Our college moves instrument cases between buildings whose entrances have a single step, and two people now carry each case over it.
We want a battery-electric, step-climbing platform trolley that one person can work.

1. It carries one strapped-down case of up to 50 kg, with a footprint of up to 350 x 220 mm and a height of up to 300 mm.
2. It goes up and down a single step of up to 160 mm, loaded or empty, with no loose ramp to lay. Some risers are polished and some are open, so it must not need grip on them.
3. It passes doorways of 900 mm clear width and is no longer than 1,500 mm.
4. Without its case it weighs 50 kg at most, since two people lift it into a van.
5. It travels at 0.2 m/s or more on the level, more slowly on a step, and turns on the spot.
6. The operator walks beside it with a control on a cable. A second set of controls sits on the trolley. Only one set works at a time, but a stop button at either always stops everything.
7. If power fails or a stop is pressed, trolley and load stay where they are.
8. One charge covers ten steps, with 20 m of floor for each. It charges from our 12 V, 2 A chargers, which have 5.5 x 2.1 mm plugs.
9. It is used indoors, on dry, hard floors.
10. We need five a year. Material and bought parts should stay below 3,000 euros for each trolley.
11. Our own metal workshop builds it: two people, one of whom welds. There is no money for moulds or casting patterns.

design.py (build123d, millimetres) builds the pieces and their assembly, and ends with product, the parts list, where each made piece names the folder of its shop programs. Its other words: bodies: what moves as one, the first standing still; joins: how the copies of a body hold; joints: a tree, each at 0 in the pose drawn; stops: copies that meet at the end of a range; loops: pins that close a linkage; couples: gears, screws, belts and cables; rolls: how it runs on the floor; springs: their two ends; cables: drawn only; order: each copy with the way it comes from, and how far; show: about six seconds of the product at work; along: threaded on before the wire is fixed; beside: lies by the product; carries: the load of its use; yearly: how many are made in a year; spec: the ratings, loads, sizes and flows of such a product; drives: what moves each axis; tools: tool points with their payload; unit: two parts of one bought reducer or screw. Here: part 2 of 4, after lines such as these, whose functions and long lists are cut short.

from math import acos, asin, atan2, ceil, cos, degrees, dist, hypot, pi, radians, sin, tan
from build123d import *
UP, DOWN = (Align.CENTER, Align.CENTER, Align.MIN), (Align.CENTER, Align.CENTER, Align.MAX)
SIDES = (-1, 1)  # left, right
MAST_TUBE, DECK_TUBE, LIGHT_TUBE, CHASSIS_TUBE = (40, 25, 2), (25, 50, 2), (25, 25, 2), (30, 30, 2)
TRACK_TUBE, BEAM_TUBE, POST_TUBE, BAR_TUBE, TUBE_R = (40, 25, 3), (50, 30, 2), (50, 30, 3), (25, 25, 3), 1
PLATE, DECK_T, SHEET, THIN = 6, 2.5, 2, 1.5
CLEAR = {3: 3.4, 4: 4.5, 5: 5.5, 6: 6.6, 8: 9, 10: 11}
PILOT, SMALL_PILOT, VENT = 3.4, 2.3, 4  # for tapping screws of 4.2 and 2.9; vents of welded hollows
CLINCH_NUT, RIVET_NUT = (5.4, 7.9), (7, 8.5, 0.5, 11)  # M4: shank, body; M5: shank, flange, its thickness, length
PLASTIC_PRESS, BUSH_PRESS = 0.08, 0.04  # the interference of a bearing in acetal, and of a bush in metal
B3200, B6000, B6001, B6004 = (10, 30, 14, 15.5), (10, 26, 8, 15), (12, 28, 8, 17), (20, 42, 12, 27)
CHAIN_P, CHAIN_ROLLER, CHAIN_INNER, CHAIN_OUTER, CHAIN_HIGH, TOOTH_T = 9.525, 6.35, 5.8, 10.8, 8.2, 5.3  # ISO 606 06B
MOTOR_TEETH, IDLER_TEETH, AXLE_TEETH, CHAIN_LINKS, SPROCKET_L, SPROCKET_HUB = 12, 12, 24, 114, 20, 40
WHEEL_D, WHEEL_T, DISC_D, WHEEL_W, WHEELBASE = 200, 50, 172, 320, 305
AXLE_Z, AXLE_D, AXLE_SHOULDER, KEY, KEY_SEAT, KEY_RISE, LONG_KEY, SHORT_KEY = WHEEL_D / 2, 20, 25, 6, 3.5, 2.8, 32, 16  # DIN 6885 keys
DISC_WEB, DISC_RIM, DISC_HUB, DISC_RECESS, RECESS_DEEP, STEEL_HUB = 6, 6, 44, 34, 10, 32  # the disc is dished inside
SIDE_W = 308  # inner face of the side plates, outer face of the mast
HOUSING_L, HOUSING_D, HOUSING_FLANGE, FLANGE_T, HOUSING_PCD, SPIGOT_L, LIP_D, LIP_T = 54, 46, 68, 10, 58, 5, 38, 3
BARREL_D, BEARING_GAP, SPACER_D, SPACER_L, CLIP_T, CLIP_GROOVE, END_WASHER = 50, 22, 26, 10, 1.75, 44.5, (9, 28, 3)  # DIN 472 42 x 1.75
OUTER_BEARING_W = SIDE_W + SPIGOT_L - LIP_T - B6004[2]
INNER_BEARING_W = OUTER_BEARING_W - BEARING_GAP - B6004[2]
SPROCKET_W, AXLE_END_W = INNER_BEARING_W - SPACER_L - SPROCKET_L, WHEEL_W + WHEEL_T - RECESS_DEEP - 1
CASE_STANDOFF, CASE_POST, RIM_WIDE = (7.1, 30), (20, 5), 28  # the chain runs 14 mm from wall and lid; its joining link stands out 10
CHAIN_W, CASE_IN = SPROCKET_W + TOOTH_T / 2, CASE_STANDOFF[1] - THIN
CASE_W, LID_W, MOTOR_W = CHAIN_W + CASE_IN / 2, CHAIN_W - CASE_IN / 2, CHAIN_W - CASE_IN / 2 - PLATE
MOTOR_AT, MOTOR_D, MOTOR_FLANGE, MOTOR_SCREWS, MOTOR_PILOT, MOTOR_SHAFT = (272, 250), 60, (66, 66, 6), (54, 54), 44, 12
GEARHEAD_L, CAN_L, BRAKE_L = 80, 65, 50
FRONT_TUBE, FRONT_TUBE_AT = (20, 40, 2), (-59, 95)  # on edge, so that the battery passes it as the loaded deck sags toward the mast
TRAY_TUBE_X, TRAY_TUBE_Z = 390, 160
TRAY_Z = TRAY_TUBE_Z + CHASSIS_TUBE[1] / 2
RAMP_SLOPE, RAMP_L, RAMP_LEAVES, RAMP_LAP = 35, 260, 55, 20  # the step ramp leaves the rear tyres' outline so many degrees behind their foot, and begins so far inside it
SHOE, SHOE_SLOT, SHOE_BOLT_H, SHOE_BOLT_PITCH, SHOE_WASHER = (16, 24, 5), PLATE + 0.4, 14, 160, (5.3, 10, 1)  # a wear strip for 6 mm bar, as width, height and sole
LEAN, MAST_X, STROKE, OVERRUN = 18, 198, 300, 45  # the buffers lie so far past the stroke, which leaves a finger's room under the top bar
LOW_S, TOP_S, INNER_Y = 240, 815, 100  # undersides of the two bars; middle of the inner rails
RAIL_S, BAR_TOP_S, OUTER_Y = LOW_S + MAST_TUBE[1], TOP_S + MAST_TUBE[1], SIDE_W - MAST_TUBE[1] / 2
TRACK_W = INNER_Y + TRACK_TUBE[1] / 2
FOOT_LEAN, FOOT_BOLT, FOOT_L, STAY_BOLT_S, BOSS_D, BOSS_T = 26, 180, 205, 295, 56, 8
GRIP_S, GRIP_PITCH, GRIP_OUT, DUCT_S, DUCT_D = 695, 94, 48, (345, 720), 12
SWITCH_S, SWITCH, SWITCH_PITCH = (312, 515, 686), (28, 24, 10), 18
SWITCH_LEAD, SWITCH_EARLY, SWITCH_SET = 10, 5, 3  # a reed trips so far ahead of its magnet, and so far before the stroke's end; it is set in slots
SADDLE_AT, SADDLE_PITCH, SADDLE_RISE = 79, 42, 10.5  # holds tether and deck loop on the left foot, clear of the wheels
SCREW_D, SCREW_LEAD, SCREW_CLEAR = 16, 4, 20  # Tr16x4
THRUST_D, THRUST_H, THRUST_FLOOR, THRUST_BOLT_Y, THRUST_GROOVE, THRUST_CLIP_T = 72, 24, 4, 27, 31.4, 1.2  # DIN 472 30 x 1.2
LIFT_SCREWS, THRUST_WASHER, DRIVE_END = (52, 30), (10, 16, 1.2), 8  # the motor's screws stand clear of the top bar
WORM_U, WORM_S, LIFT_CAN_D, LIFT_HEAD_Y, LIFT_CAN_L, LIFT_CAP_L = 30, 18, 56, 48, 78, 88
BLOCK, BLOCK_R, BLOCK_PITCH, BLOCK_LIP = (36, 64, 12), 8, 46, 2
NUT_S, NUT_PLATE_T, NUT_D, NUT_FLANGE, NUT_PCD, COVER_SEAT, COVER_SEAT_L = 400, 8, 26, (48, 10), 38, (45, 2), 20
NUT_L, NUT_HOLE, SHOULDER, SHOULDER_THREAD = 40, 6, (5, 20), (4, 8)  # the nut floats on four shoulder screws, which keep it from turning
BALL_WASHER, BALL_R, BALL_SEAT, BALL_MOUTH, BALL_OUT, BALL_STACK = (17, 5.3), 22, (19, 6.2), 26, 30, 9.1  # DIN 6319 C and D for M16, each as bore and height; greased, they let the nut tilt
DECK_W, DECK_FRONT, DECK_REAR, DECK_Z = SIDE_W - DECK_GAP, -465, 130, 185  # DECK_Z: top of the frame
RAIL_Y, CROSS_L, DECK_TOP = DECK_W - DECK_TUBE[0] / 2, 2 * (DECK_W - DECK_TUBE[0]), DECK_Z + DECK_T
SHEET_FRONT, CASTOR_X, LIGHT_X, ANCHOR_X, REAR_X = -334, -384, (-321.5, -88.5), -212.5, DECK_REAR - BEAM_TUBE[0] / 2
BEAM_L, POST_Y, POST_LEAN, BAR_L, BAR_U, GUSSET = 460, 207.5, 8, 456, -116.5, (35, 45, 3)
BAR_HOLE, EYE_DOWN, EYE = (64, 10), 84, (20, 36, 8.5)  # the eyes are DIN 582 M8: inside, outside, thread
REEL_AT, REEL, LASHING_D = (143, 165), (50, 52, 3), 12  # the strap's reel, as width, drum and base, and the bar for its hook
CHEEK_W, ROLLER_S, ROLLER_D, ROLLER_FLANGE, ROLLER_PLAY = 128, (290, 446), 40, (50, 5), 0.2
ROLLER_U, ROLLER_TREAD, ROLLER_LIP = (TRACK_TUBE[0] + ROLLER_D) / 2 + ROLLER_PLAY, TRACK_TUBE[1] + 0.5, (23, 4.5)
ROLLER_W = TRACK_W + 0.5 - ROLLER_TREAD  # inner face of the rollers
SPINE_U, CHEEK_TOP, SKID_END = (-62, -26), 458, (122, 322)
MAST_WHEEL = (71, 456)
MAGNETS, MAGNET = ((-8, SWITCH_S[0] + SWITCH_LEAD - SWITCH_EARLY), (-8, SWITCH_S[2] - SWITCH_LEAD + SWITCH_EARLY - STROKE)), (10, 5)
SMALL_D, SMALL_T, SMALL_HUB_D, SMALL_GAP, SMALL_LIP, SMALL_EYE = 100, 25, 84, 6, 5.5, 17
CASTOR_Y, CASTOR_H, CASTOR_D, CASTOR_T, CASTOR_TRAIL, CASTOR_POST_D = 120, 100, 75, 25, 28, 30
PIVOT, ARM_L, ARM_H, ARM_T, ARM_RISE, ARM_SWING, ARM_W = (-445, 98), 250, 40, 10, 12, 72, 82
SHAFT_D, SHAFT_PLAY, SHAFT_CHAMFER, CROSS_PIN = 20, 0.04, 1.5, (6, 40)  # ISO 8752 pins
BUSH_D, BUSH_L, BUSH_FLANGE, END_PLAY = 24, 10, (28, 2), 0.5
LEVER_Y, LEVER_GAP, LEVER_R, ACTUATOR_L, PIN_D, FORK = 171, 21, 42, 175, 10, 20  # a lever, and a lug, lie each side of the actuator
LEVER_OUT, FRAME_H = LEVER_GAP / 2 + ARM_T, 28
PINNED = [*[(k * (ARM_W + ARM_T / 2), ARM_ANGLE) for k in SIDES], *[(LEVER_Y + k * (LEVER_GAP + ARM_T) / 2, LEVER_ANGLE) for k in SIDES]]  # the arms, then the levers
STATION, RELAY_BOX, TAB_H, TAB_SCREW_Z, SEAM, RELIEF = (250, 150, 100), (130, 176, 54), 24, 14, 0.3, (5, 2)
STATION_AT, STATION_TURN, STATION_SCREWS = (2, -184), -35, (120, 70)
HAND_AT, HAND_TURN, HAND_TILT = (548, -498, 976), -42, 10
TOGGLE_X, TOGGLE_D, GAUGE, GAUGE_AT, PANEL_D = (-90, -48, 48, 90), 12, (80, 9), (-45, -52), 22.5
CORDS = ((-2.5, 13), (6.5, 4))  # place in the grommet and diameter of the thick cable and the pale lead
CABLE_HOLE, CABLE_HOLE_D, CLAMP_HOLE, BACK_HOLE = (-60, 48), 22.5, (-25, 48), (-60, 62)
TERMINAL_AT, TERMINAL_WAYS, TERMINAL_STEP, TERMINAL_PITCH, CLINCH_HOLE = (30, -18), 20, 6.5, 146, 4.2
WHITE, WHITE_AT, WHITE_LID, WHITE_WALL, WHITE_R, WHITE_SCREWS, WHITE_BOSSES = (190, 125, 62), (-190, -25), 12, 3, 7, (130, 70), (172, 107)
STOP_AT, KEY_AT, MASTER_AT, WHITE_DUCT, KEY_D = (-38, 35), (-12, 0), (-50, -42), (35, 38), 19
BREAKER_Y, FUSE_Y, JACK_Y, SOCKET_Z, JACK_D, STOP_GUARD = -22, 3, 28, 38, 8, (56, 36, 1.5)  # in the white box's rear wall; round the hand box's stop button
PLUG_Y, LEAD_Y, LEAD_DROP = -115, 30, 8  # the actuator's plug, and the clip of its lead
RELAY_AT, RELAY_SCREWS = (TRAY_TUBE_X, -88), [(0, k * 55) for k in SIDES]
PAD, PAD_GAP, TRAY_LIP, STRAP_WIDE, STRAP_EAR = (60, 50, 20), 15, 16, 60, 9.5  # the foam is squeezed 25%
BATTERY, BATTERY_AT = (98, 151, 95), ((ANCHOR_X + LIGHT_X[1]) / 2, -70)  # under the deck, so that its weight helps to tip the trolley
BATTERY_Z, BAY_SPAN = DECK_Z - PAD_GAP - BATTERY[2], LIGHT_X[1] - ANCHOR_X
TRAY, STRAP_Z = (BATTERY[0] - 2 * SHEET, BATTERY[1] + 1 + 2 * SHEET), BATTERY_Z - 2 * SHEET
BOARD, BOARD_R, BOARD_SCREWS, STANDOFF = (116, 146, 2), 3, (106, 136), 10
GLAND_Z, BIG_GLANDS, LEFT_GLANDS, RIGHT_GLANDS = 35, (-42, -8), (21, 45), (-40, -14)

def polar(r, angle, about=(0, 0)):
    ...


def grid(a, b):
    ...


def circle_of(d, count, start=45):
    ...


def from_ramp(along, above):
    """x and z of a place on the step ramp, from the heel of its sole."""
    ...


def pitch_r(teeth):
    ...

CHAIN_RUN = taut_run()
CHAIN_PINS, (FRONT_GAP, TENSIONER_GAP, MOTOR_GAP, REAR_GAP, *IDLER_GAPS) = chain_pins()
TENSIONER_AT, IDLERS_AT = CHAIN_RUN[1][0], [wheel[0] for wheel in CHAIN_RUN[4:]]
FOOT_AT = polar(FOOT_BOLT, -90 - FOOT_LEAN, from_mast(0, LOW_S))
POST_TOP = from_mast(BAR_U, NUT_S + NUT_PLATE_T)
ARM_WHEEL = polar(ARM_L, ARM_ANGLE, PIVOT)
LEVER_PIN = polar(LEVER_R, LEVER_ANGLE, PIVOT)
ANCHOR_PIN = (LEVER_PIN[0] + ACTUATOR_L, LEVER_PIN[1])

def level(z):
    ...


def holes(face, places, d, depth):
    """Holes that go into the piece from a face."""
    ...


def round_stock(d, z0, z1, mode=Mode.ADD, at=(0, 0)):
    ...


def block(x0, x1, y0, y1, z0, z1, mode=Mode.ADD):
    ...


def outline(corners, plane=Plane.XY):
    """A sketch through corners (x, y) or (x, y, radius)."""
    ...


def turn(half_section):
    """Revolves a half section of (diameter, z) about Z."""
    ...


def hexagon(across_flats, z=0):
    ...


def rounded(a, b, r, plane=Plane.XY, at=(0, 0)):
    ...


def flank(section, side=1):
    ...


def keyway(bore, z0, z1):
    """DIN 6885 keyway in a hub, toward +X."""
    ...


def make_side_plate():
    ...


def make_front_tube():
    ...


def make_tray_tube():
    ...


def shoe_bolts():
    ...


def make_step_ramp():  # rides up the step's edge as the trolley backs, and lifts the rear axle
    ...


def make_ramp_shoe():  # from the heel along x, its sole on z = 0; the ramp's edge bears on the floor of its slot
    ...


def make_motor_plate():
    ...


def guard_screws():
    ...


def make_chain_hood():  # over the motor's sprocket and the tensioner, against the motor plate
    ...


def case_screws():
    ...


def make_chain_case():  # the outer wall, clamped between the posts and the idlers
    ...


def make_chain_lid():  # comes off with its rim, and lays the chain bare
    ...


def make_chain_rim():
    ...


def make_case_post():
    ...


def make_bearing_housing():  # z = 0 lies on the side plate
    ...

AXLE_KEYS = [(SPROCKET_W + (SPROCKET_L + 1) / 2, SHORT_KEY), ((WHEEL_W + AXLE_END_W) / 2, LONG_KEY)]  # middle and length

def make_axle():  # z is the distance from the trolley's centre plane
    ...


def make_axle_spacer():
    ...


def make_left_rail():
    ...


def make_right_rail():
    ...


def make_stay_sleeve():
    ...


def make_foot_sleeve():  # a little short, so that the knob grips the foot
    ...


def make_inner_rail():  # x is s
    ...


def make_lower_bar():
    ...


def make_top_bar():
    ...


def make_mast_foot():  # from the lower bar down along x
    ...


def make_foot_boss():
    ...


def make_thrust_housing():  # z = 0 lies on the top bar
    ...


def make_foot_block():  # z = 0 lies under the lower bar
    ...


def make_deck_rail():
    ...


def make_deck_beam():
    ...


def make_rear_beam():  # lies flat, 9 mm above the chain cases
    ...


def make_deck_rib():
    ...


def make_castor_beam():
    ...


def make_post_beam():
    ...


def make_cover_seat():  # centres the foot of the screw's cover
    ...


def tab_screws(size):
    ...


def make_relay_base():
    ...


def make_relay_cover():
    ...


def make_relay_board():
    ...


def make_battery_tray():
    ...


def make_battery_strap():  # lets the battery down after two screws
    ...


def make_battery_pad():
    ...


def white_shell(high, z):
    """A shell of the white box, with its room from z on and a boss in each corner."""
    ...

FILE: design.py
def make_white_box():
    with BuildPart() as p:
        white_shell(WHITE[2], WHITE_WALL)
        holes(level(WHITE[2]), grid(*WHITE_BOSSES), 4, 11)  # heat-set inserts
        holes(level(WHITE_WALL), grid(*WHITE_SCREWS), CLEAR[4], WHITE_WALL)
        holes(level(WHITE_WALL), [WHITE_DUCT], 32, WHITE_WALL)
        for y, d in (BREAKER_Y, TOGGLE_D), (FUSE_Y, TOGGLE_D), (JACK_Y, JACK_D):
            holes(Plane.YZ.offset(WHITE[0] / 2), [(y, SOCKET_Z)], d + 0.5, WHITE_WALL)
    return p.part


def make_white_lid():
    with BuildPart() as p:
        white_shell(WHITE_LID, 0)
        chamfer(p.faces().sort_by(Axis.Z)[-1].outer_wire().edges(), 1.5)
        with Locations(level(WHITE_LID)), Locations(*grid(*WHITE_BOSSES)):
            CounterSinkHole(3.6 / 2, 6.9 / 2, WHITE_LID, 90)
        for place, d in (STOP_AT, PANEL_D), (KEY_AT, KEY_D + 0.5), (MASTER_AT, TOGGLE_D + 0.5):
            holes(level(WHITE_LID), [place], d, WHITE_WALL)
    return p.part


# ================================================================ bought parts
def ring(bore, outside, high):
    with BuildPart() as p:
        round_stock(outside, 0, high)
        round_stock(bore, 0, high, Mode.SUBTRACT)
    return p.part


def inner_ring(bearing):
    return ring(bearing[0], bearing[3], bearing[2])


def outer_ring(bearing):
    return ring(bearing[3] + 0.5, bearing[1], bearing[2])


def shank(d, long):
    return [(0, -long), (0.8 * d, -long), (d, 0.1 * d - long), (d, 0)]


def cap_screw(d, long):  # ISO 4762
    head, key = {5: (8.5, 4), 6: (10, 5), 8: (13, 6)}[d]
    with BuildPart() as p:
        turn([*shank(d, long), (head, 0), (head, 0.9 * d), (0.9 * head, d), (0, d)])
        extrude(hexagon(key, d), -0.55 * d, mode=Mode.SUBTRACT)
    return p.part


def button_screw(d, long):  # ISO 7380
    head, key, high = *{3: (5.7, 2), 4: (7.6, 2.5), 5: (9.5, 3), 6: (10.5, 4), 8: (14, 5)}[d], 0.55 * d
    with BuildPart() as p:
        turn([*shank(d, long), (head, 0), (head, 0.15 * high), (0.9 * head, 0.4 * high), (0.42 * head, high), (0, high)])
        extrude(hexagon(key, high), -0.6 * high, mode=Mode.SUBTRACT)
    return p.part


def hex_bolt(d, long, across_flats):  # ISO 4017
    with BuildPart() as p:
        turn([*shank(d, long), (0, 0)])
        extrude(hexagon(across_flats), 0.64 * d)
    return p.part


def tapping_screw(d, long):
    with BuildPart() as p:
        turn([(0, -long), (0.2 * d, -long), (d, 0.8 * d - long), (d, 0), (1.9 * d, 0), (1.9 * d, 0.48 * d), (1.25 * d, 0.83 * d), (0, 0.83 * d)])
    return p.part


def countersunk_screw(d, long):  # ISO 10642
    with BuildPart() as p:
        turn([*shank(d, long)[:3], (d, -0.62 * d), (2.24 * d, 0), (0, 0)])
        extrude(hexagon(2 * d / 3), -0.4 * d, mode=Mode.SUBTRACT)
    return p.part


def insert(d, long):
    with BuildPart() as p:
        turn([(d, 0), (d, -long), (d + 1, -long), (d + 1, 0)])
    return p.part


def set_screw(d, long):  # ISO 4026
    with BuildPart() as p:
        turn([*shank(d, long), (0, 0)])
        extrude(hexagon(d / 2), -d / 2, mode=Mode.SUBTRACT)
    return p.part


def nut(d, across_flats, high, collar=0):
    with BuildPart() as p:
        extrude(hexagon(across_flats), high)
        if collar:
            round_stock(across_flats - 1, high, high + collar)
        round_stock(d, 0, high + collar, Mode.SUBTRACT)
    return p.part


def clinch_nut():  # M4; z = 0 lies on the sheet
    with BuildPart() as p:
        turn([(4, -0.9), (CLINCH_NUT[0], -0.9), (CLINCH_NUT[0], 0), (CLINCH_NUT[1], 0), (CLINCH_NUT[1], 2), (4, 2)])
    return p.part


def rivet_nut():  # M5; z = 0 is the tube's face; the bulge behind the wall is left off
    d, flange, thick, long = RIVET_NUT
    with BuildPart() as p:
        turn([(5, -long), (d, -long), (d, 0), (flange, 0), (flange, thick), (5, thick)])
    return p.part


def lock_nut():  # GUK M10x0.75
    with BuildPart() as p:
        turn([(10, 0), (15, 0), (18, 0.9), (18, 5.6), (15, 7.6), (10, 7.6)])
        with PolarLocations(9, 4):
            Box(3, 3, 8, align=UP, mode=Mode.SUBTRACT)
    return p.part


def circlip(bore, outside, thick, gap):
    with BuildPart() as p:
        round_stock(outside, 0, thick)
        round_stock(bore, 0, thick, Mode.SUBTRACT)
        block(0, outside, -gap / 2, gap / 2, 0, thick, Mode.SUBTRACT)
    return p.part


def key(long):  # DIN 6885 A, on an axle along Z
    with BuildPart() as p:
        with BuildSketch(Plane((0, AXLE_D / 2 - KEY_SEAT, 0), (0, 0, 1), (0, 1, 0))):
            SlotOverall(long, KEY)
        extrude(amount=KEY)
    return p.part


def tyre(d, seat, wide, corner):  # bonded to its wheel
    with BuildPart() as p:
        revolve(outline([(seat / 2, 0), (d / 2, 0, corner), (d / 2, wide, corner), (seat / 2, wide)], Plane.XZ), Axis.Z)
    return p.part


def wheel_disc():
    floor, web, rim = WHEEL_T - RECESS_DEEP, WHEEL_T - DISC_WEB, DISC_D - 2 * DISC_RIM
    with BuildPart() as p:
        turn([(STEEL_HUB, 0), (DISC_HUB, 0), (DISC_HUB, web), (rim, web), (rim, 0), (DISC_D, 0), (DISC_D, WHEEL_T - 1), (DISC_D - 2, WHEEL_T),
              (DISC_RECESS + 2, WHEEL_T), (DISC_RECESS, WHEEL_T - 1), (DISC_RECESS, floor), (STEEL_HUB, floor)])
    return p.part


def wheel_hub():  # moulded into the disc
    long = WHEEL_T - RECESS_DEEP
    with BuildPart() as p:
        turn([(AXLE_D + 1, 0), (STEEL_HUB, 0), (STEEL_HUB, long), (AXLE_D, long), (AXLE_D, 0.5)])
        keyway(AXLE_D, 0, long)
    return p.part


def small_hub():
    seat, d = SMALL_T - SMALL_LIP, SMALL_HUB_D
    with BuildPart() as p:
        turn([(12.1, 0), (d - 2, 0), (d, 1), (d, SMALL_T - 1), (d - 2, SMALL_T), (SMALL_EYE, SMALL_T), (SMALL_EYE, seat), (12.1, seat)])
    return p.part


def wheel_bush(bore, collar, long, d):
    """What stands still in a wheel on ball bearings: a collar from z = 0, the bearings' seat, and a head."""
    with BuildPart() as p:
        turn([(bore, 0), (d, 0), (d, collar - 0.1), (12, collar - 0.1), (12, long - 0.9), (15, long - 0.9), (15, long), (bore, long)])
    return p.part


def spring_pin():  # ISO 8752, about its middle
    d, long = CROSS_PIN
    with BuildPart() as p:
        turn([(0.6 * d, -long / 2), (d - 0.8, -long / 2), (d, 1.2 - long / 2), (d, long / 2 - 1.2), (d - 0.8, long / 2), (0.6 * d, long / 2)])
    return p.part


def flanged_bush():
    (flange, thick), d = BUSH_FLANGE, BUSH_D + BUSH_PRESS
    with BuildPart() as p:
        turn([(SHAFT_D + 1, 0), (flange, 0), (flange, thick), (d, thick), (d, BUSH_L - 0.5), (d - 1, BUSH_L), (SHAFT_D + 1, BUSH_L), (SHAFT_D, BUSH_L - 0.5), (SHAFT_D, 0.5)])
    return p.part


def toothed_disc(teeth, z):  # a gap of the teeth lies toward +X
    r, seat = pitch_r(teeth), CHAIN_ROLLER / 2 + 0.1
    with BuildSketch(level(z)) as sketch:
        Circle(r + 2.6)
        with PolarLocations(r, teeth):
            Circle(seat, mode=Mode.SUBTRACT)
            Polygon(polar(seat, -115), (3, -seat - 1.7), (3, seat + 1.7), polar(seat, 115), align=None, mode=Mode.SUBTRACT)
    extrude(sketch.sketch, TOOTH_T)


def axle_sprocket():
    with BuildPart() as p:
        toothed_disc(AXLE_TEETH, 0)
        round_stock(SPROCKET_HUB, 0, SPROCKET_L)
        round_stock(AXLE_D, 0, SPROCKET_L, Mode.SUBTRACT)
        keyway(AXLE_D, 0, SPROCKET_L)
    return p.part


def motor_sprocket():  # the set screw lies toward +X, the keyway opposite
    with BuildPart() as p:
        toothed_disc(MOTOR_TEETH, SPROCKET_L - TOOTH_T)
        round_stock(25, 0, SPROCKET_L)
        round_stock(MOTOR_SHAFT, 0, SPROCKET_L, Mode.SUBTRACT)
        holes(Plane((12.5, 0, 7), z_dir=(1, 0, 0)), [(0, 0)], 5, 12.5)
        block(-MOTOR_SHAFT / 2 - 1.8, 0, -2, 2, 0, SPROCKET_L, Mode.SUBTRACT)
    return p.part


def idler_sprocket():  # z = 0 is the mounting face of its bush
    with BuildPart() as p:
        toothed_disc(IDLER_TEETH, (CASE_IN - TOOTH_T) / 2)
        round_stock(26, CASE_IN / 2 - 6, CASE_IN / 2 + 6)
        round_stock(12.1, 0, CASE_IN, Mode.SUBTRACT)
    return p.part


def chain():  # drawn in x and z; its link plates are plain bands
    with BuildPart() as p:
        with BuildSketch(level(-CHAIN_OUTER / 2)):
            for e, mode in (CHAIN_HIGH / 2, Mode.ADD), (-CHAIN_HIGH / 2, Mode.SUBTRACT):
                arcs = [[polar(sense * pitch_r(teeth) + e, on + 90 - sense * wrap * k / 2, centre) for k in range(3)] for centre, teeth, sense, on, wrap, _ in CHAIN_RUN]
                with BuildLine():
                    for arc, following in zip(arcs, arcs[1:] + arcs[:1]):
                        ThreePointArc(*arc)
                        Line(arc[2], following[0])
                make_face(mode=mode)
        extrude(amount=CHAIN_OUTER)
        block(-WHEELBASE, 2 * WHEELBASE, 0, 2 * WHEELBASE, -CHAIN_INNER / 2, CHAIN_INNER / 2, Mode.SUBTRACT)
        with Locations(*CHAIN_PINS):
            Cylinder(CHAIN_ROLLER / 2, CHAIN_INNER)
    return p.part


def drive_gearhead():  # z = 0 is the mounting face
    with BuildPart() as p:
        turn([(0, -GEARHEAD_L), (MOTOR_D, -GEARHEAD_L), (MOTOR_D, 0), (MOTOR_PILOT, 0), (MOTOR_PILOT, 2), (MOTOR_PILOT - 1, 2.5), (MOTOR_SHAFT + 0.1, 2.5), (MOTOR_SHAFT + 0.1, -25), (0, -25)])
        extrude(rounded(*MOTOR_FLANGE[:2], 6), -MOTOR_FLANGE[2])
        round_stock(MOTOR_SHAFT + 0.1, -25, 0, Mode.SUBTRACT)
        holes(level(0), grid(*MOTOR_SCREWS), CLEAR[5], MOTOR_FLANGE[2])
    return p.part


PINION_Z = SPROCKET_W + TOOTH_T - SPROCKET_L - MOTOR_W


def drive_shaft():  # with its 4 x 4 key, and a flat for the set screw
    end = PINION_Z + SPROCKET_L
    with BuildPart() as p:
        round_stock(MOTOR_SHAFT, -24.9, end)
        block(-6, 6, MOTOR_SHAFT / 2 - 1, 7, 6, end, Mode.SUBTRACT)
        block(-2, 2, -MOTOR_SHAFT / 2 - 1.5, 0, end - 18, end - 2)
    return p.part


def motor_can(d, long):
    with BuildPart() as p:
        turn([(0, 0), (d - 2, 0), (d, 1), (d, long - 1), (d - 2, long), (0, long)])
    return p.part


def motor_cap(d, long, lever=0):  # a brake's cap has the lever that frees it by hand
    with BuildPart() as p:
        turn([(0, 0), (d, 0), (d, long - 14), (d - 4, long - 12), (d - 4, long - 8), (d - 12, long - 4), (20, long - 4), (18, long), (0, long)])
        if lever:
            extrude(rounded(2 * lever, 12, 5, level(6), (d / 2, 0)), 4)
    return p.part


def crank_stub():  # the armature's end takes a 10 mm socket, to wind the lift by hand
    with BuildPart() as p:
        extrude(hexagon(10), 8)
    return p.part


def lift_gearhead():  # x is u; z = 0 is the mounting face
    high = 2 * WORM_S + 6
    with BuildPart() as p:
        turn([(B3200[1] - 6, -3), (B3200[1] - 0.1, -3), (B3200[1] - 0.1, 0), (THRUST_D, 0), (THRUST_D, high - 10), (THRUST_D - 10, high - 3), (30, high - 3), (26, high), (0, high), (0, 34), (18.1, 34), (18.1, 4.9), (11, 4.9), (11, 3.5), (B3200[1] - 6, 3.5)])
        with Locations(Plane((WORM_U, 0, WORM_S), z_dir=(0, -1, 0))):
            Cylinder(WORM_S - 1, 2 * (LIFT_HEAD_Y - 6))
            with Locations((0, 0, LIFT_HEAD_Y - 5)):
                Cylinder(LIFT_CAN_D / 2 + 1, 10)
        with Locations(Plane((-THRUST_D / 2 + 3, 0, WORM_S), z_dir=(-1, 0, 0))):
            Cylinder(WORM_S - 2, 14)
            with Locations((0, 0, 7)):  # the round cover lies sunk in its rim
                Cylinder(WORM_S - 6, 3, mode=Mode.SUBTRACT)
        holes(Plane((0, 0, 0), (1, 0, 0), (0, 0, -1)), grid(*LIFT_SCREWS), 5, 13)
    return p.part


def lift_hub():  # hollow, with a flat for the screw's end
    with BuildPart() as p:
        round_stock(18, 5, 33.9)
        with BuildSketch(level(5)):
            Circle(DRIVE_END / 2)
            with Locations((DRIVE_END - 1, 0)):
                Rectangle(DRIVE_END, DRIVE_END, mode=Mode.SUBTRACT)
        extrude(amount=24, mode=Mode.SUBTRACT)
    return p.part


THRUST_S = BAR_TOP_S + THRUST_FLOOR
FOOT_BEARING_S = LOW_S - BLOCK[2] + BLOCK_LIP + 1
THRUST_NUT_S = THRUST_S + B3200[2]
THREAD_END_S = THRUST_NUT_S + 8.5


def lead_screw():  # z is s; both journals are 10, inside the thread's core of 11.5
    d, shoulder, end = B3200[0], THRUST_S - THRUST_WASHER[2], BAR_TOP_S + THRUST_H + 26
    with BuildPart() as p:
        turn([(0, FOOT_BEARING_S), (d - 1, FOOT_BEARING_S), (d - 0.04, FOOT_BEARING_S + 0.5), (d - 0.04, LOW_S - 1), (14, LOW_S - 1), (SCREW_D, LOW_S), (SCREW_D, shoulder), (d, shoulder),
              (d, THREAD_END_S), (DRIVE_END, THREAD_END_S), (DRIVE_END, end - 0.5), (DRIVE_END - 1, end), (0, end)])
        block(DRIVE_END / 2 - 1, d, -d, d, THREAD_END_S + 1, end, Mode.SUBTRACT)
    return p.part


def lead_nut():  # z = 0 is the flange's bearing face; the body points down, away from the screw's cover
    with BuildPart() as p:
        turn([(SCREW_D + 0.1, 0), (NUT_FLANGE[0], 0), (NUT_FLANGE[0], -NUT_FLANGE[1]), (NUT_D, -NUT_FLANGE[1]), (NUT_D, -NUT_L), (SCREW_D + 0.1, -NUT_L)])
        holes(level(0), circle_of(NUT_PCD, 4), NUT_HOLE, NUT_FLANGE[1])
    return p.part


def ball_washer():  # DIN 6319 C; z = 0 is its flat face
    bore, high = BALL_WASHER
    with BuildPart() as p:
        round_stock(BALL_OUT, 0, high)
        with Locations((0, 0, high - BALL_R * cos(asin(bore / 2 / BALL_R)))):
            Sphere(BALL_R, mode=Mode.INTERSECT)
        round_stock(bore, 0, high, Mode.SUBTRACT)
    return p.part


def ball_seat():  # DIN 6319 D, with a cone of 120 degrees; z = 0 is its flat face
    bore, high = BALL_SEAT
    with BuildPart() as p:
        turn([(bore, 0), (BALL_OUT, 0), (BALL_OUT, high), (BALL_MOUTH, high), (bore, high - (BALL_MOUTH - bore) / 2 * tan(radians(30)))])
    return p.part


def shoulder_screw():  # ISO 7379; z = 0 is the shoulder's seat
    (d, long), head, high = SHOULDER, 9, 4
    with BuildPart() as p:
        turn([*shank(*SHOULDER_THREAD), (d, 0), (d, long), (head, long), (head, long + high - 0.4), (head - 0.8, long + high), (0, long + high)])
        extrude(hexagon(2.5, long + high), -2.5, mode=Mode.SUBTRACT)
    return p.part


def screw_cover():
    long, coils, foot, tip = TOP_S - NUT_S - NUT_PLATE_T, 10, 40, 27
    steps = [(foot - (foot - tip) * k / (coils - 1), long * (k + j) / coils) for k in range(coils) for j in (0, 1)]
    with BuildPart() as p:
        turn([*steps, (SCREW_CLEAR, long), (NUT_D + 0.6, 30), (NUT_D + 0.6, 0)])
    return p.part


def actuator_case():  # from the rear pin along x; z is the pin's axis
    with BuildPart() as p:
        extrude(rounded(40, 76, 12, Plane.YZ.offset(17), (0, 19)), 30)
        with Locations(Plane.YZ.offset(47)):
            Cylinder(14, 97, align=UP)
            with Locations((0, 38)):
                Cylinder(18, 66, align=UP)
        with BuildSketch(level(-FORK / 2)):
            SlotCenterPoint((10, 0), (20, 0), FORK)
        extrude(amount=FORK)
        block(-11, 17, -11, 11, -PLATE / 2 - 0.3, PLATE / 2 + 0.3, Mode.SUBTRACT)
        holes(level(FORK / 2), [(0, 0)], PIN_D, FORK)
        holes(Plane.YZ.offset(144), [(0, 0)], FORK + 0.1, 90)
    return p.part


def actuator_rod():
    with BuildPart() as p:
        with Locations(Plane.YZ.offset(55)):
            Cylinder(FORK / 2, ACTUATOR_L + PIN_D - 55, align=UP)
        holes(level(FORK / 2), [(ACTUATOR_L, 0)], PIN_D, FORK)
    return p.part


def castor_head():  # z = 0 is the floor
    with BuildPart() as p:
        turn([(0, 84), (14, 84), (14, 92), (42, 92), (42, 95), (32, CASTOR_H), (10, CASTOR_H), (10, CASTOR_H + 18), (0, CASTOR_H + 18)])
    return p.part


def castor_fork():
    gap, axle_z = CASTOR_T / 2 + 1, CASTOR_D / 2
    with BuildPart() as p:
        turn([(14.1, 84), (48, 84), (48, 89), (44, 91.9), (14.1, 91.9)])
        for k in SIDES:
            extrude(outline([(-17, 85), (CASTOR_TRAIL - 8, axle_z - 10, 7), (CASTOR_TRAIL + 13, axle_z - 10, 7), (CASTOR_TRAIL + 4, 70, 15), (17, 85)], Plane.XZ.offset(k * (gap + 1.25))), 1.25, both=True)
        with Locations(Plane((CASTOR_TRAIL, 0, axle_z), z_dir=(0, 1, 0))):
            Cylinder(4, 2 * gap + 12)
    return p.part


def castor_wheel():
    r, w = CASTOR_D / 2, CASTOR_T / 2
    with BuildPart() as p:
        revolve(outline([(4.05, -w - 0.8), (9, -w - 0.8), (11, -7), (r - 13, -7), (r - 11, -w), (r, -w, 6), (r, w, 6), (r - 11, w), (r - 13, 7), (11, 7), (9, w + 0.8), (4.05, w + 0.8)], Plane.XZ), Axis.Z)
    return p.part


def grip():  # along x, standing on z = 0
    a, t = GRIP_PITCH / 2 + 9, 13
    with BuildPart() as p:
        extrude(outline([(-a, 0), (-a + 4, GRIP_OUT, 16), (a - 4, GRIP_OUT, 16), (a, 0), (a - 18, 0), (a - 18, GRIP_OUT - t, 8), (18 - a, GRIP_OUT - t, 8), (18 - a, 0)], Plane.XZ), 8, both=True)
        holes(Plane((0, 0, 0), (1, 0, 0), (0, 0, -1)), [(k * GRIP_PITCH / 2, 0) for k in SIDES], 6, 13)
    return p.part


def star_knob():
    with BuildPart() as p:
        turn([(0, 0), (22, 0), (22, 12), (42, 15), (42, 23), (34, 27), (0, 27)])
        holes(level(27), circle_of(52, 6), 16, 27)
        holes(Plane((0, 0, 0), z_dir=(0, 0, -1)), [(0, 0)], 10, 19)
    return p.part

def buffer(d, high):
    with BuildPart() as p:
        turn([(0, 0), (0, -high), (0.84 * d, -high), (d, 0)])
    return p.part


def tube_plug(section, deep=10):  # z = 0 is the tube's end; its ribs are drawn as a plain face
    w, h, wall = section
    with BuildPart() as p:
        extrude(rounded(w, h, TUBE_R), 2)
        chamfer(p.faces().sort_by(Axis.Z)[-1].edges(), 0.8)
        extrude(rounded(w - 2 * wall, h - 2 * wall, 2), -deep)
        extrude(rounded(w - 2 * wall - 4, h - 2 * wall - 4, 1), -deep, mode=Mode.SUBTRACT)
    return p.part


def eye_nut():  # DIN 582 M8; the ring lies in y and z
    inside, outside, long = EYE
    with BuildPart() as p:
        with Locations(Plane.YZ * Pos(0, outside / 2)):
            Torus((outside + inside) / 4, (outside - inside) / 4 - 0.1)
        turn([(0, 0), (20, 0), (20, 5), (16, long), (0, long)])
        round_stock(8, 0, outside / 2, Mode.SUBTRACT)
    return p.part


def strap_reel():  # z = 0 lies on the beam, about the bolt; the strap is wound in, and its hook left off
    (wide, drum, t), x, z = REEL, 36, 36
    with BuildPart() as p:
        block(-12, x, -wide / 2, wide / 2, 0, t)
        for k in SIDES:
            extrude(outline([(8, 0), (x, 0), (x + 27, z - 6, 20), (x + 20, z + 27, 20), (8, z + 27, 20)], Plane.XZ.offset(k * (wide / 2 - 1))), 1, both=True)
        with Locations(across(x, 0, z, 1)):
            Cylinder(drum / 2 - 2, wide - 4)
        extrude(rounded(14, wide, 4, level(z + 24), (x - 4, 0)), 10)  # the ratchet's handle
        round_stock(CLEAR[8], 0, t, Mode.SUBTRACT)
    return p.part


def reed_switch():
    with BuildPart() as p:
        extrude(rounded(SWITCH[1], SWITCH[0], 2), SWITCH[2])
        for wide, deep in (3.2, SWITCH[2]), (6.2, 3):
            with BuildSketch(level(SWITCH[2])), Locations(*[(0, k * SWITCH_PITCH / 2) for k in SIDES]):
                SlotCenterToCenter(2 * SWITCH_SET, wide)
            extrude(amount=-deep, mode=Mode.SUBTRACT)
    return p.part


def toggle():  # z = 0 is the panel's back
    with BuildPart() as p:
        block(-10, 10, -15, 15, -22, 0)
        turn([(0, 0), (TOGGLE_D, 0), (TOGGLE_D, 11), (4.5, 11), (6.5, 29), (4, 31), (0, 31)])
        for y in -10, 0, 10:
            block(-8, 8, y - 0.5, y + 0.5, -30, -22)
    return p.part


def stop_body():  # z = 0 is the panel's back; the head and its bush come from outside
    with BuildPart() as p:
        block(-15, 15, -19, 19, -40, 0)
        round_stock(22, -16, 0, Mode.SUBTRACT)
    return p.part


def stop_head():
    with BuildPart() as p:
        turn([(0, -15), (22, -15), (22, 0), (29, 0), (29, 5), (22, 8), (22, 19), (40, 20), (40, 26), (32, 30), (16, 32), (0, 32)])
    return p.part


def stop_guard():  # open toward the top of the box
    d, high, t = STOP_GUARD
    with BuildPart() as p:
        turn([(PANEL_D, 0), (d, 0), (d, high), (d - 2 * t, high), (d - 2 * t, t), (PANEL_D, t)])
        block(-d, d, -d, -d / 4, t, high, Mode.SUBTRACT)
    return p.part


def breaker():  # z = 0 is the panel's back
    with BuildPart() as p:
        block(-7.5, 7.5, -14, 14, -32, 0)
        turn([(0, 0), (TOGGLE_D, 0), (TOGGLE_D, 11), (7, 11), (7, 16), (0, 16)])
    return p.part


def socket(d, flange, long, high, bore=0):  # z = 0 is the panel's face
    with BuildPart() as p:
        turn([(0, -long), (d - 1.5, -long), (d - 1.5, -8), (d, -8), (d, 0), (flange, 0), (flange, high), (0, high)])
        if bore:
            holes(level(high), [(0, 0)], bore, 10)
    return p.part


def key_switch():  # z = 0 is the panel's face
    with BuildPart() as p:
        turn([(0, -32), (15, -32), (15, -16), (KEY_D, -16), (KEY_D, 0), (25, 0), (25, 5), (20, 9), (20, 16), (0, 16)])
        extrude(outline([(-4, 16), (4, 16), (4, 22), (12, 25, 4), (12, 46, 7), (-12, 46, 7), (-12, 25, 4), (-4, 22)], Plane.XZ), 1.2, both=True)
    return p.part


def gauge():  # z = 0 is the panel's face
    with BuildPart() as p:
        extrude(rounded(GAUGE[0] + 4, GAUGE[1] + 4, 2), 1)
        extrude(rounded(*GAUGE, 1), -16)
    return p.part


def grommet(hole, bore, panel):  # the panel lies from z = 0 down
    with BuildPart() as p:
        turn([(bore, 1.5), (hole + 2, 1.5), (hole + 4, 0), (hole, 0), (hole, -panel), (hole + 2.5, -panel), (hole, -panel - 1.5), (bore, -panel - 1.5)])
    return p.part


def cable_saddle():  # grips the cable behind the grommet; z = 0 lies inside the wall
    reach = CABLE_HOLE[0] - CLAMP_HOLE[0]
    with BuildPart() as p:
        block(-16, 7, -7, 7, 0, 8)
        block(reach, -8, -7, 7, 4, 14)
        round_stock(26, 4, 14, at=(reach, 0))
        for shift, d in CORDS:
            round_stock(d, 4, 14, Mode.SUBTRACT, (reach + shift, 0))
        round_stock(PILOT, 0, 8, Mode.SUBTRACT)
    return p.part


def cable_clip(places, rise, d):  # a foot on z = 0, and an eye along y at each place
    with BuildPart() as p:
        block(places[0] - d / 2, places[-1] + d / 2, -6, 6, 0, 3)
        with Locations(*[across(x, 0, rise, 1) for x in places]):
            Cylinder(rise - 1, 12)
            Cylinder(d / 2, 12, mode=Mode.SUBTRACT)
        if len(places) > 1:
            round_stock(CLEAR[4], 0, 3, Mode.SUBTRACT)
    return p.part


def terminal_x(pole):
    return TERMINAL_STEP * (pole - (TERMINAL_WAYS - 1) / 2)


def terminal_strip():
    with BuildPart() as p:
        block(-TERMINAL_PITCH / 2 - 6, TERMINAL_PITCH / 2 + 6, -9, 9, 0, 4)
        block(-TERMINAL_PITCH / 2 + 5, TERMINAL_PITCH / 2 - 5, -9, 9, 4, 14)
        holes(level(14), [(terminal_x(k), j * 4.5) for k in range(TERMINAL_WAYS) for j in SIDES], 4, 3)
        holes(level(4), [(k * TERMINAL_PITCH / 2, 0) for k in SIDES], CLEAR[3], 4)
    return p.part


def gland(d, bore, across_flats, high):
    with BuildPart() as p:
        turn([(0, -9), (d, -9), (d, 0), (across_flats - 1, 0), (across_flats - 1, high - 5), (d, high), (0, high)])
        extrude(hexagon(across_flats), 3.5)
        extrude(hexagon(across_flats, 7), 8)
        round_stock(bore, -9, high, Mode.SUBTRACT)
    return p.part


TERMINALS = [(k * 25, BATTERY[1] / 2 - 16) for k in SIDES]


def battery():
    with BuildPart() as p:
        Box(*BATTERY, align=UP)
        fillet(p.edges(), 2.5)
        for x, y in TERMINALS:
            block(x - 3.2, x + 3.2, y - 4, y + 4, BATTERY[2], BATTERY[2] + 6)
    return p.part


def plug():
    with BuildPart() as p:
        extrude(rounded(22, 56, 3, at=(11, 0)), 20)
        block(5, 17, -8, 8, 20, 23)
    return p.part


def magnet():
    with BuildPart() as p:
        round_stock(MAGNET[0], 0, MAGNET[1])
    return p.part


# ================================================================ places
def across(x, y, z, side):
    """A place whose z points along y to that side."""
    return Plane((x, y, z), (1, 0, 0), (0, side, 0)).location


def upright(y, thick=PLATE):
    """For a plate that is drawn in x and z, with its middle at y."""
    return across(0, y + thick / 2, 0, -1)


def crosswise(x, z):
    return Plane((x, 0, z), (0, 1, 0), (0, 0, 1)).location


def up_mast(y, side):
    return MAST * Plane((0, y, 0), (0, 0, 1), (0, side, 0)).location


def at_z(z):
    return Pos(0, 0, z)


def spots(place, points, z=0):
    return [place * Pos(x, y, z) for x, y in points]


def in_mesh(gap, side):
    """Turns a shaft so that its sprocket meshes with the chain."""
    return Rot(0, 0, -side * gap)


OVER, TO_KEY = Rot(180, 0, 0), Rot(0, 0, 90)
MAST = Pos(MAST_X, 0, AXLE_Z) * Rot(0, LEAN, 0)
AXLES = [across(x, 0, AXLE_Z, k) for x in (0, WHEELBASE) for k in SIDES]
SHAFTS = [a * in_mesh(gap, k) for a, (gap, k) in zip(AXLES, [(gap, k) for gap in (FRONT_GAP, REAR_GAP) for k in SIDES])]
MOTORS = [across(MOTOR_AT[0], k * MOTOR_W, MOTOR_AT[1], k) for k in SIDES]
PINIONS = [m * in_mesh(MOTOR_GAP, k) for m, k in zip(MOTORS, SIDES)]
IDLERS = [across(x, k * w, z, j * k) * in_mesh(gap, j * k)  # four on the posts, then the tensioners on the motor plates
          for (x, z), gap, w, j in zip([*IDLERS_AT, TENSIONER_AT], [*IDLER_GAPS, TENSIONER_GAP], (CASE_W, CASE_W, LID_W), (-1, -1, 1)) for k in SIDES]
GUARDS = [across(MOTOR_AT[0], k * (CASE_W + THIN), MOTOR_AT[1], -k) * Rot(0, 0, k * 90) for k in SIDES]
GUARD_SCREWS = [s for g in GUARDS for s in spots(g, guard_screws(), CASE_STANDOFF[1])]
CASE_SCREWS = [across(x, k * (CASE_W + THIN), z, -k) for k in SIDES for x, z in case_screws()]
SHOE_PLACE = Pos(from_ramp(0, 0)[0], 0, from_ramp(0, 0)[1]) * Rot(0, -RAMP_SLOPE, 0)
SHOE_FACES = [SHOE_PLACE * across(x, k * SHOE[0] / 2, z, k) for k in SIDES for x, z in shoe_bolts()]  # under the two heads, then under the nuts
FEET = [MAST * across(0, k * OUTER_Y, LOW_S, 1) * Rot(0, 0, 90 + FOOT_LEAN - LEAN) for k in SIDES]
SADDLE = FEET[0] * flank(MAST_TUBE).location * Pos(SADDLE_AT, 0, 0)
LEAD_CLIP = Plane((ANCHOR_X, LEAD_Y, DECK_Z - DECK_TUBE[1]), (0, 1, 0), (0, 0, -1)).location
STRAP_SCREWS = [Pos(x, BATTERY_AT[1], DECK_Z - section[1]) * OVER for x, section in ((ANCHOR_X, DECK_TUBE), (LIGHT_X[1], LIGHT_TUBE))]
ROLLERS = [MAST * across(j * ROLLER_U, 0, s, k) for j in SIDES for s in ROLLER_S for k in SIDES]  # the four in front, then the four behind
SMALL_WHEELS = [across(ARM_WHEEL[0], k * (ARM_W + ARM_T), ARM_WHEEL[1], k) for k in SIDES] + [MAST * across(MAST_WHEEL[0], k * (CHEEK_W + PLATE), MAST_WHEEL[1], k) for k in SIDES]
CASTORS = [Pos(CASTOR_X, k * CASTOR_Y, 0) for k in SIDES]
ON_SHAFT = [upright(y, ARM_T) * Location(PIVOT, angle) for y, angle in PINNED]
CROSS_PINS = [place * across(0, 0, ARM_T / 2, 1) for place in ON_SHAFT]
ACTUATOR = Plane((ANCHOR_PIN[0], LEVER_Y, ANCHOR_PIN[1]), (-1, 0, 0), (0, -1, 0)).location
PINS = [across(x, LEVER_Y - LEVER_OUT, z, 1) for x, z in (ANCHOR_PIN, LEVER_PIN)]
THRUST, LIFT_MOTOR = MAST * at_z(BAR_TOP_S), MAST * at_z(BAR_TOP_S + THRUST_H)
LIFT_CAN = LIFT_MOTOR * across(WORM_U, -LIFT_HEAD_Y, WORM_S, -1)
FOOT_BOLTS = [across(FOOT_AT[0], k * SIDE_W, FOOT_AT[1], k) for k in SIDES]
STAY_BOLTS = [MAST * across(0, k * SIDE_W, STAY_BOLT_S, k) for k in SIDES]
GRIPS = [up_mast(k * SIDE_W, k) * Pos(GRIP_S, 0, 0) for k in SIDES]
EYES = [Pos(POST_TOP[0], 0, POST_TOP[1]) * Rot(0, POST_LEAN - 90, 0) * across(-EYE_DOWN, k * (POST_Y + LIGHT_TUBE[1] / 2), 0, k) for k in SIDES]
EYE_SLEEVES, STRAP_REEL = [EYES[0] * OVER, EYES[1] * at_z(-LIGHT_TUBE[1])], Pos(*REEL_AT, DECK_Z)
SWITCHES = [up_mast(-TRACK_W, -1) * Pos(s, 0, 0) for s in SWITCH_S]
STATIONS = [Pos(*STATION_AT, DECK_TOP) * Rot(0, 0, STATION_TURN), Pos(*HAND_AT) * Rot(0, 0, HAND_TURN) * Rot(HAND_TILT, 0, 0)]  # on the deck, in the operator's hands
WHITE_BOX, BAY, RELAYS = Pos(*WHITE_AT, DECK_TOP), Pos(*BATTERY_AT, BATTERY_Z), Pos(*RELAY_AT, TRAY_Z)
WHITE_TOP = WHITE_BOX * at_z(WHITE[2] + WHITE_LID)
BREAKER, FUSE, JACK = (WHITE_BOX * Plane.YZ.offset(WHITE[0] / 2).location * Pos(y, SOCKET_Z) for y in (BREAKER_Y, FUSE_Y, JACK_Y))
TOGGLES = [t for box in STATIONS for t in spots(box, [(x, 0) for x in TOGGLE_X], STATION[2] - THIN)]
HAND_STOP = STATIONS[1] * across(BACK_HOLE[0], STATION[1] / 2, BACK_HOLE[1], 1)
BIG_GLAND_PLACES = [RELAYS * across(x, -RELAY_BOX[1] / 2, GLAND_Z, -1) for x in BIG_GLANDS]
GLAND_PLACES = [RELAYS * across(x, k * RELAY_BOX[1] / 2, GLAND_Z, k) for k, row in zip(SIDES, (LEFT_GLANDS, RIGHT_GLANDS)) for x in row]
TERMINAL_SCREWS = [t for box in STATIONS for t in spots(box, [(TERMINAL_AT[0] + k * TERMINAL_PITCH / 2, TERMINAL_AT[1]) for k in SIDES])]
COVER_SCREWS = [box * Plane((k * size[0] / 2, y, z), z_dir=(k, 0, 0)).location for box, size in zip([*STATIONS, RELAYS], (STATION, STATION, RELAY_BOX)) for k in SIDES for y, z in tab_screws(size)]


def at_each(places, part, shift=Pos()):
    return [place * shift * part for place in places]


if __name__ == "__main__":
    side_plate, housing, spacer = make_side_plate(), make_bearing_housing(), make_axle_spacer()
    tapper, lock_nut_m8, washer_m8 = tapping_screw(4.2, 9.5), nut(8, 13, 6.8, 2.4), ring(8.4, 16, 1.6)
    axle_ends = [a * at_z(SPROCKET_W) * OVER for a in AXLES] + [a * at_z(AXLE_END_W + 1) for a in AXLES]
    axle_bearings = [a * at_z(w) for w in (INNER_BEARING_W, OUTER_BEARING_W) for a in AXLES]
    roller_bearings = [r * at_z(ROLLER_W + ROLLER_LIP[1] + j * B6001[2]) for j in (0, 1) for r in ROLLERS]
    under_reel, inside_eyes = STRAP_REEL * at_z(-POST_TUBE[1]) * OVER, [eye * at_z(-LIGHT_TUBE[1]) * OVER for eye in EYES]
    assembly = Compound(children=[
        *at_each([upright(k * (SIDE_W + PLATE / 2)) for k in SIDES], side_plate),  # Side plate
        crosswise(*FRONT_TUBE_AT) * make_front_tube(),  # Front tube-1
        crosswise(TRAY_TUBE_X, TRAY_TUBE_Z) * make_tray_tube(),  # Tray tube-1
        *at_each([upright(k * (MOTOR_W + PLATE / 2)) for k in SIDES], make_motor_plate()),  # Motor plate
        upright(0) * make_step_ramp(),  # Step ramp-1
        SHOE_PLACE * make_ramp_shoe(),  # Ramp shoe-1
        *at_each(SHOE_FACES, ring(*SHOE_WASHER)),  # Shoe washer
        *at_each(SHOE_FACES[:2], button_screw(5, 25), at_z(SHOE_WASHER[2])),  # Shoe bolt
        *at_each(SHOE_FACES[2:], nut(5, 8, 4.7, 1.5), at_z(SHOE_WASHER[2])),  # Shoe nut
        *at_each(AXLES, housing, at_z(SIDE_W)),  # Bearing housing
        *at_each([s for a in AXLES for s in spots(a, circle_of(HOUSING_PCD, 4), SIDE_W + PLATE)], button_screw(5, 16)),  # Housing screw
        *at_each(axle_bearings, inner_ring(B6004)),  # Axle bearing inner ring
        *at_each(axle_bearings, outer_ring(B6004)),  # Axle bearing outer ring
        *at_each(AXLES, circlip(37, CLIP_GROOVE, CLIP_T, 8), at_z(INNER_BEARING_W - CLIP_T)),  # Axle circlip
        *at_each(SHAFTS, make_axle()),  # Axle
        *at_each([a * at_z(w) for w in (INNER_BEARING_W - SPACER_L, WHEEL_W - SPACER_L) for a in AXLES], spacer),  # Axle spacer
        *at_each(SHAFTS, key(LONG_KEY), at_z(AXLE_KEYS[1][0])),  # Long key
        *at_each(SHAFTS, key(SHORT_KEY), at_z(AXLE_KEYS[0][0])),  # Short key
        *at_each(SHAFTS, axle_sprocket(), at_z(SPROCKET_W) * TO_KEY),  # Axle sprocket
        *at_each(axle_ends, ring(*END_WASHER)),  # End washer
        *at_each(axle_ends, button_screw(8, 16), at_z(END_WASHER[2])),  # End screw
        *at_each(SHAFTS, wheel_hub(), at_z(WHEEL_W) * TO_KEY),  # Wheel hub
        *at_each(AXLES, wheel_disc(), at_z(WHEEL_W)),  # Wheel disc
        *at_each(AXLES, tyre(WHEEL_D, DISC_D, WHEEL_T, 8), at_z(WHEEL_W)),  # Tyre
        *at_each(MOTORS, drive_gearhead()),  # Drive gearhead
        *at_each(MOTORS, motor_can(MOTOR_D, CAN_L), at_z(-GEARHEAD_L) * OVER),  # Drive motor
        *at_each([m * at_z(-GEARHEAD_L - CAN_L) * OVER * Rot(0, 0, k * 45) for m, k in zip(MOTORS, SIDES)], motor_cap(MOTOR_D, BRAKE_L, 25)),  # Drive brake
        *at_each(PINIONS, drive_shaft()),  # Drive shaft
        *at_each([s * OVER for m in MOTORS for s in spots(m, grid(*MOTOR_SCREWS), -MOTOR_FLANGE[2])], cap_screw(5, 12)),  # Motor screw
        *at_each(PINIONS, motor_sprocket(), at_z(PINION_Z) * TO_KEY),  # Motor sprocket
        *at_each(PINIONS, set_screw(5, 6), across(0, MOTOR_SHAFT / 2 + 5, PINION_Z + 7, 1)),  # Set screw
        *at_each(IDLERS, wheel_bush(8, CASE_IN / 2 - 6, CASE_IN / 2 + 7, 18)),  # Idler bush
        *at_each(IDLERS, idler_sprocket()),  # Idler sprocket
        *at_each(IDLERS[4:], washer_m8, at_z(-PLATE) * OVER),  # Tension washer
        *at_each(IDLERS[4:], hex_bolt(8, 25, 13), at_z(-PLATE - 1.6) * OVER),  # Tension bolt
        *at_each([across(0, k * CHAIN_W, 0, -1) for k in SIDES], chain()),  # Drive chain
        *at_each(GUARDS, make_chain_hood()),  # Chain hood
        *at_each(GUARD_SCREWS, insert(4, 8)),  # Guard insert
        *at_each(GUARD_SCREWS, button_screw(4, 12), at_z(PLATE)),  # Guard screw
        *at_each([upright(k * (CASE_W + THIN / 2), THIN) for k in SIDES], make_chain_case()),  # Chain case
        *at_each([upright(k * (LID_W + RIM_WIDE / 2), RIM_WIDE) for k in SIDES], make_chain_rim()),  # Chain rim
        *at_each([upright(k * (LID_W - THIN / 2), THIN) for k in SIDES], make_chain_lid()),  # Chain lid
        *at_each(CASE_SCREWS, ring(4, *CASE_STANDOFF)),  # Case standoff
        *at_each(CASE_SCREWS, button_screw(4, 8), at_z(CASE_STANDOFF[1] + THIN)),  # Chain lid screw
        *at_each(IDLERS[:4], make_case_post(), at_z(-THIN) * OVER),  # Case post
        *at_each(IDLERS[:4], button_screw(8, 80), at_z(CASE_W - SIDE_W - PLATE) * OVER),  # Case screw
        *at_each([Pos(FRONT_TUBE_AT[0], k * RAIL_Y, FRONT_TUBE_AT[1] + FRONT_TUBE[1] / 2) for k in SIDES], buffer(20, 20), OVER),  # Deck buffer
        BAY * at_z(-SHEET) * make_battery_tray(),  # Battery tray-1
        BAY * battery(),  # Battery-1
        BAY * at_z(BATTERY[2] + PAD_GAP - PAD[2]) * make_battery_pad(),  # Battery pad-1
        Pos(*BATTERY_AT, STRAP_Z) * make_battery_strap(),  # Battery strap-1
        *at_each(STRAP_SCREWS, rivet_nut()),  # Rivet nut
        *at_each(STRAP_SCREWS, button_screw(5, 12), at_z(RIVET_NUT[2] + SHEET)),  # Strap screw
        RELAYS * make_relay_base(),  # Relay base-1
        RELAYS * make_relay_cover(),  # Relay cover-1
        *at_each(spots(RELAYS, RELAY_SCREWS, THIN), tapper),  # Relay box screw
        *at_each(spots(RELAYS, grid(*BOARD_SCREWS)) + TERMINAL_SCREWS, ring(3, CLINCH_HOLE, STANDOFF)),  # Standoff
        RELAYS * at_z(STANDOFF) * make_relay_board(),  # Relay board-1
        *at_each(spots(RELAYS, grid(*BOARD_SCREWS), STANDOFF + BOARD[2]) + [t * at_z(STANDOFF + 4) for t in TERMINAL_SCREWS], button_screw(3, 8)),  # Board screw
        *at_each(BIG_GLAND_PLACES, gland(20, 13, 24, 26)),  # Large gland
        *at_each(BIG_GLAND_PLACES, nut(20, 24, 5), at_z(-THIN) * OVER),  # Large gland nut
        *at_each(GLAND_PLACES, gland(12, 6.5, 15, 21)),  # Small gland
        *at_each(GLAND_PLACES, nut(12, 17, 5), at_z(-THIN) * OVER),  # Small gland nut
        *at_each(COVER_SCREWS, button_screw(4, 6)),  # Cover screw
        *at_each(COVER_SCREWS, clinch_nut(), at_z(-2 * THIN - SEAM) * OVER),  # Cover nut
        MAST * crosswise(0, LOW_S + MAST_TUBE[1] / 2) * make_lower_bar(),  # Lower bar-1
        MAST * crosswise(0, TOP_S + MAST_TUBE[1] / 2) * make_top_bar(),  # Top bar-1
        up_mast(-OUTER_Y, -1) * make_left_rail(),  # Left rail-1
        up_mast(OUTER_Y, 1) * make_right_rail(),  # Right rail-1
        *at_each([MAST * across(0, k * SIDE_W, TOP_S + MAST_TUBE[1] / 2, k) for k in SIDES], tube_plug(MAST_TUBE)),  # Top bar plug
        *at_each([up_mast(k * INNER_Y, k) for k in SIDES], make_inner_rail()),  # Inner rail
        *at_each(FEET, make_mast_foot()),  # Mast foot
        *at_each(FOOT_BOLTS, make_foot_sleeve(), OVER),  # Foot sleeve
        SADDLE * cable_clip([k * SADDLE_PITCH / 2 for k in SIDES], SADDLE_RISE, CORDS[0][1]),  # Cable saddle-1
        SADDLE * at_z(3) * tapper,  # Saddle screw-1
        *at_each(FOOT_BOLTS, make_foot_boss(), at_z(PLATE)),  # Foot boss
        *at_each(FOOT_BOLTS, hex_bolt(10, 55, 16), at_z(PLATE + BOSS_T)),  # Foot bolt
        *at_each(FOOT_BOLTS, star_knob(), at_z(-MAST_TUBE[1]) * OVER),  # Star knob
        *at_each(STAY_BOLTS, button_screw(8, 45), at_z(PLATE)),  # Stay bolt
        *at_each([b * at_z(-MAST_TUBE[1]) for b in STAY_BOLTS] + EYE_SLEEVES, make_stay_sleeve()),  # Stay sleeve
        *at_each(STAY_BOLTS, washer_m8, at_z(-MAST_TUBE[1]) * OVER),  # Stay washer
        *at_each(STAY_BOLTS, lock_nut_m8, at_z(-MAST_TUBE[1] - 1.6) * OVER),  # Stay nut
        *at_each(GRIPS, grip()),  # Grip
        *at_each([s * OVER for g in GRIPS for s in spots(g, [(k * GRIP_PITCH / 2, 0) for k in SIDES], -MAST_TUBE[2])], button_screw(6, 12)),  # Grip screw
        *at_each([MAST * Plane((MAST_TUBE[0] / 2, -OUTER_Y, s), z_dir=(1, 0, 0)).location for s in DUCT_S], grommet(DUCT_D, 9, MAST_TUBE[2])),  # Rail grommet
        *at_each(SWITCHES, reed_switch()),  # Limit switch
        *at_each([s for w in SWITCHES for s in spots(w, [(0, k * SWITCH_PITCH / 2) for k in SIDES], SWITCH[2] - 3)], tapping_screw(2.9, 13)),  # Switch screw
        *at_each([MAST * Pos(0, k * (CHEEK_W + PLATE / 2), TOP_S) for k in SIDES], buffer(20, TOP_S - CHEEK_TOP - STROKE - OVERRUN)),  # Top buffer
        THRUST * make_thrust_housing(),  # Thrust housing-1
        *at_each(spots(THRUST, [(0, k * THRUST_BOLT_Y) for k in SIDES], -MAST_TUBE[2]), button_screw(6, 12), OVER),  # Thrust housing screw
        MAST * at_z(THRUST_S) * inner_ring(B3200),  # Thrust bearing inner ring-1
        MAST * at_z(THRUST_S) * outer_ring(B3200),  # Thrust bearing outer ring-1
        MAST * at_z(THRUST_NUT_S) * circlip(26, THRUST_GROOVE, THRUST_CLIP_T, 6),  # Thrust circlip-1
        MAST * at_z(THRUST_S - THRUST_WASHER[2]) * ring(*THRUST_WASHER),  # Thrust washer-1
        MAST * at_z(THRUST_NUT_S) * lock_nut(),  # Thrust nut-1
        MAST * lead_screw(),  # Lead screw-1
        LIFT_MOTOR * lift_gearhead(),  # Lift gearhead-1
        LIFT_CAN * motor_can(LIFT_CAN_D, LIFT_CAN_L),  # Lift motor-1
        LIFT_CAN * at_z(LIFT_CAN_L) * motor_cap(LIFT_CAN_D, LIFT_CAP_L),  # Lift brush cap-1
        LIFT_CAN * at_z(LIFT_CAN_L + LIFT_CAP_L) * crank_stub(),  # Lift crank stub-1
        LIFT_MOTOR * lift_hub(),  # Lift hub-1
        *at_each(spots(THRUST, grid(*LIFT_SCREWS)), cap_screw(5, 35), OVER),  # Lift motor screw
        MAST * at_z(LOW_S) * make_foot_block(),  # Foot block-1
        MAST * at_z(FOOT_BEARING_S) * inner_ring(B6000),  # Foot bearing inner ring-1
        MAST * at_z(FOOT_BEARING_S) * outer_ring(B6000),  # Foot bearing outer ring-1
        *at_each(spots(MAST, [(0, k * BLOCK_PITCH / 2) for k in SIDES], LOW_S + MAST_TUBE[2]), button_screw(5, 12)),  # Foot block screw
        MAST * at_z(NUT_S + NUT_PLATE_T) * screw_cover(),  # Screw cover-1
        MAST * at_z(NUT_S + NUT_PLATE_T) * make_cover_seat(),  # Cover seat-1
        MAST * at_z(NUT_S) * OVER * ball_seat(),  # Ball seat-1
        MAST * at_z(NUT_S - BALL_STACK) * ball_washer(),  # Ball washer-1
        MAST * at_z(NUT_S - BALL_STACK) * lead_nut(),  # Lead nut-1
        *at_each(spots(MAST, circle_of(NUT_PCD, 4), NUT_S), shoulder_screw(), OVER),  # Nut screw

        *at_each([Pos(0, k * RAIL_Y, DECK_Z - DECK_TUBE[1] / 2) for k in SIDES], make_deck_rail()),  # Deck rail
        crosswise(ANCHOR_X, DECK_Z - DECK_TUBE[1] / 2) * make_deck_beam(),  # Deck beam-1
        crosswise(REAR_X, DECK_Z - BEAM_TUBE[1] / 2) * make_rear_beam(),  # Rear beam-1
        *at_each([crosswise(x, DECK_Z - LIGHT_TUBE[1] / 2) for x in LIGHT_X], make_deck_rib()),  # Deck rib
        crosswise(CASTOR_X, DECK_Z - MAST_TUBE[1] / 2) * make_castor_beam(),  # Castor beam-1
        crosswise(DECK_REAR + POST_TUBE[0] / 2, DECK_Z - POST_TUBE[1] / 2) * make_post_beam(),  # Post beam-1
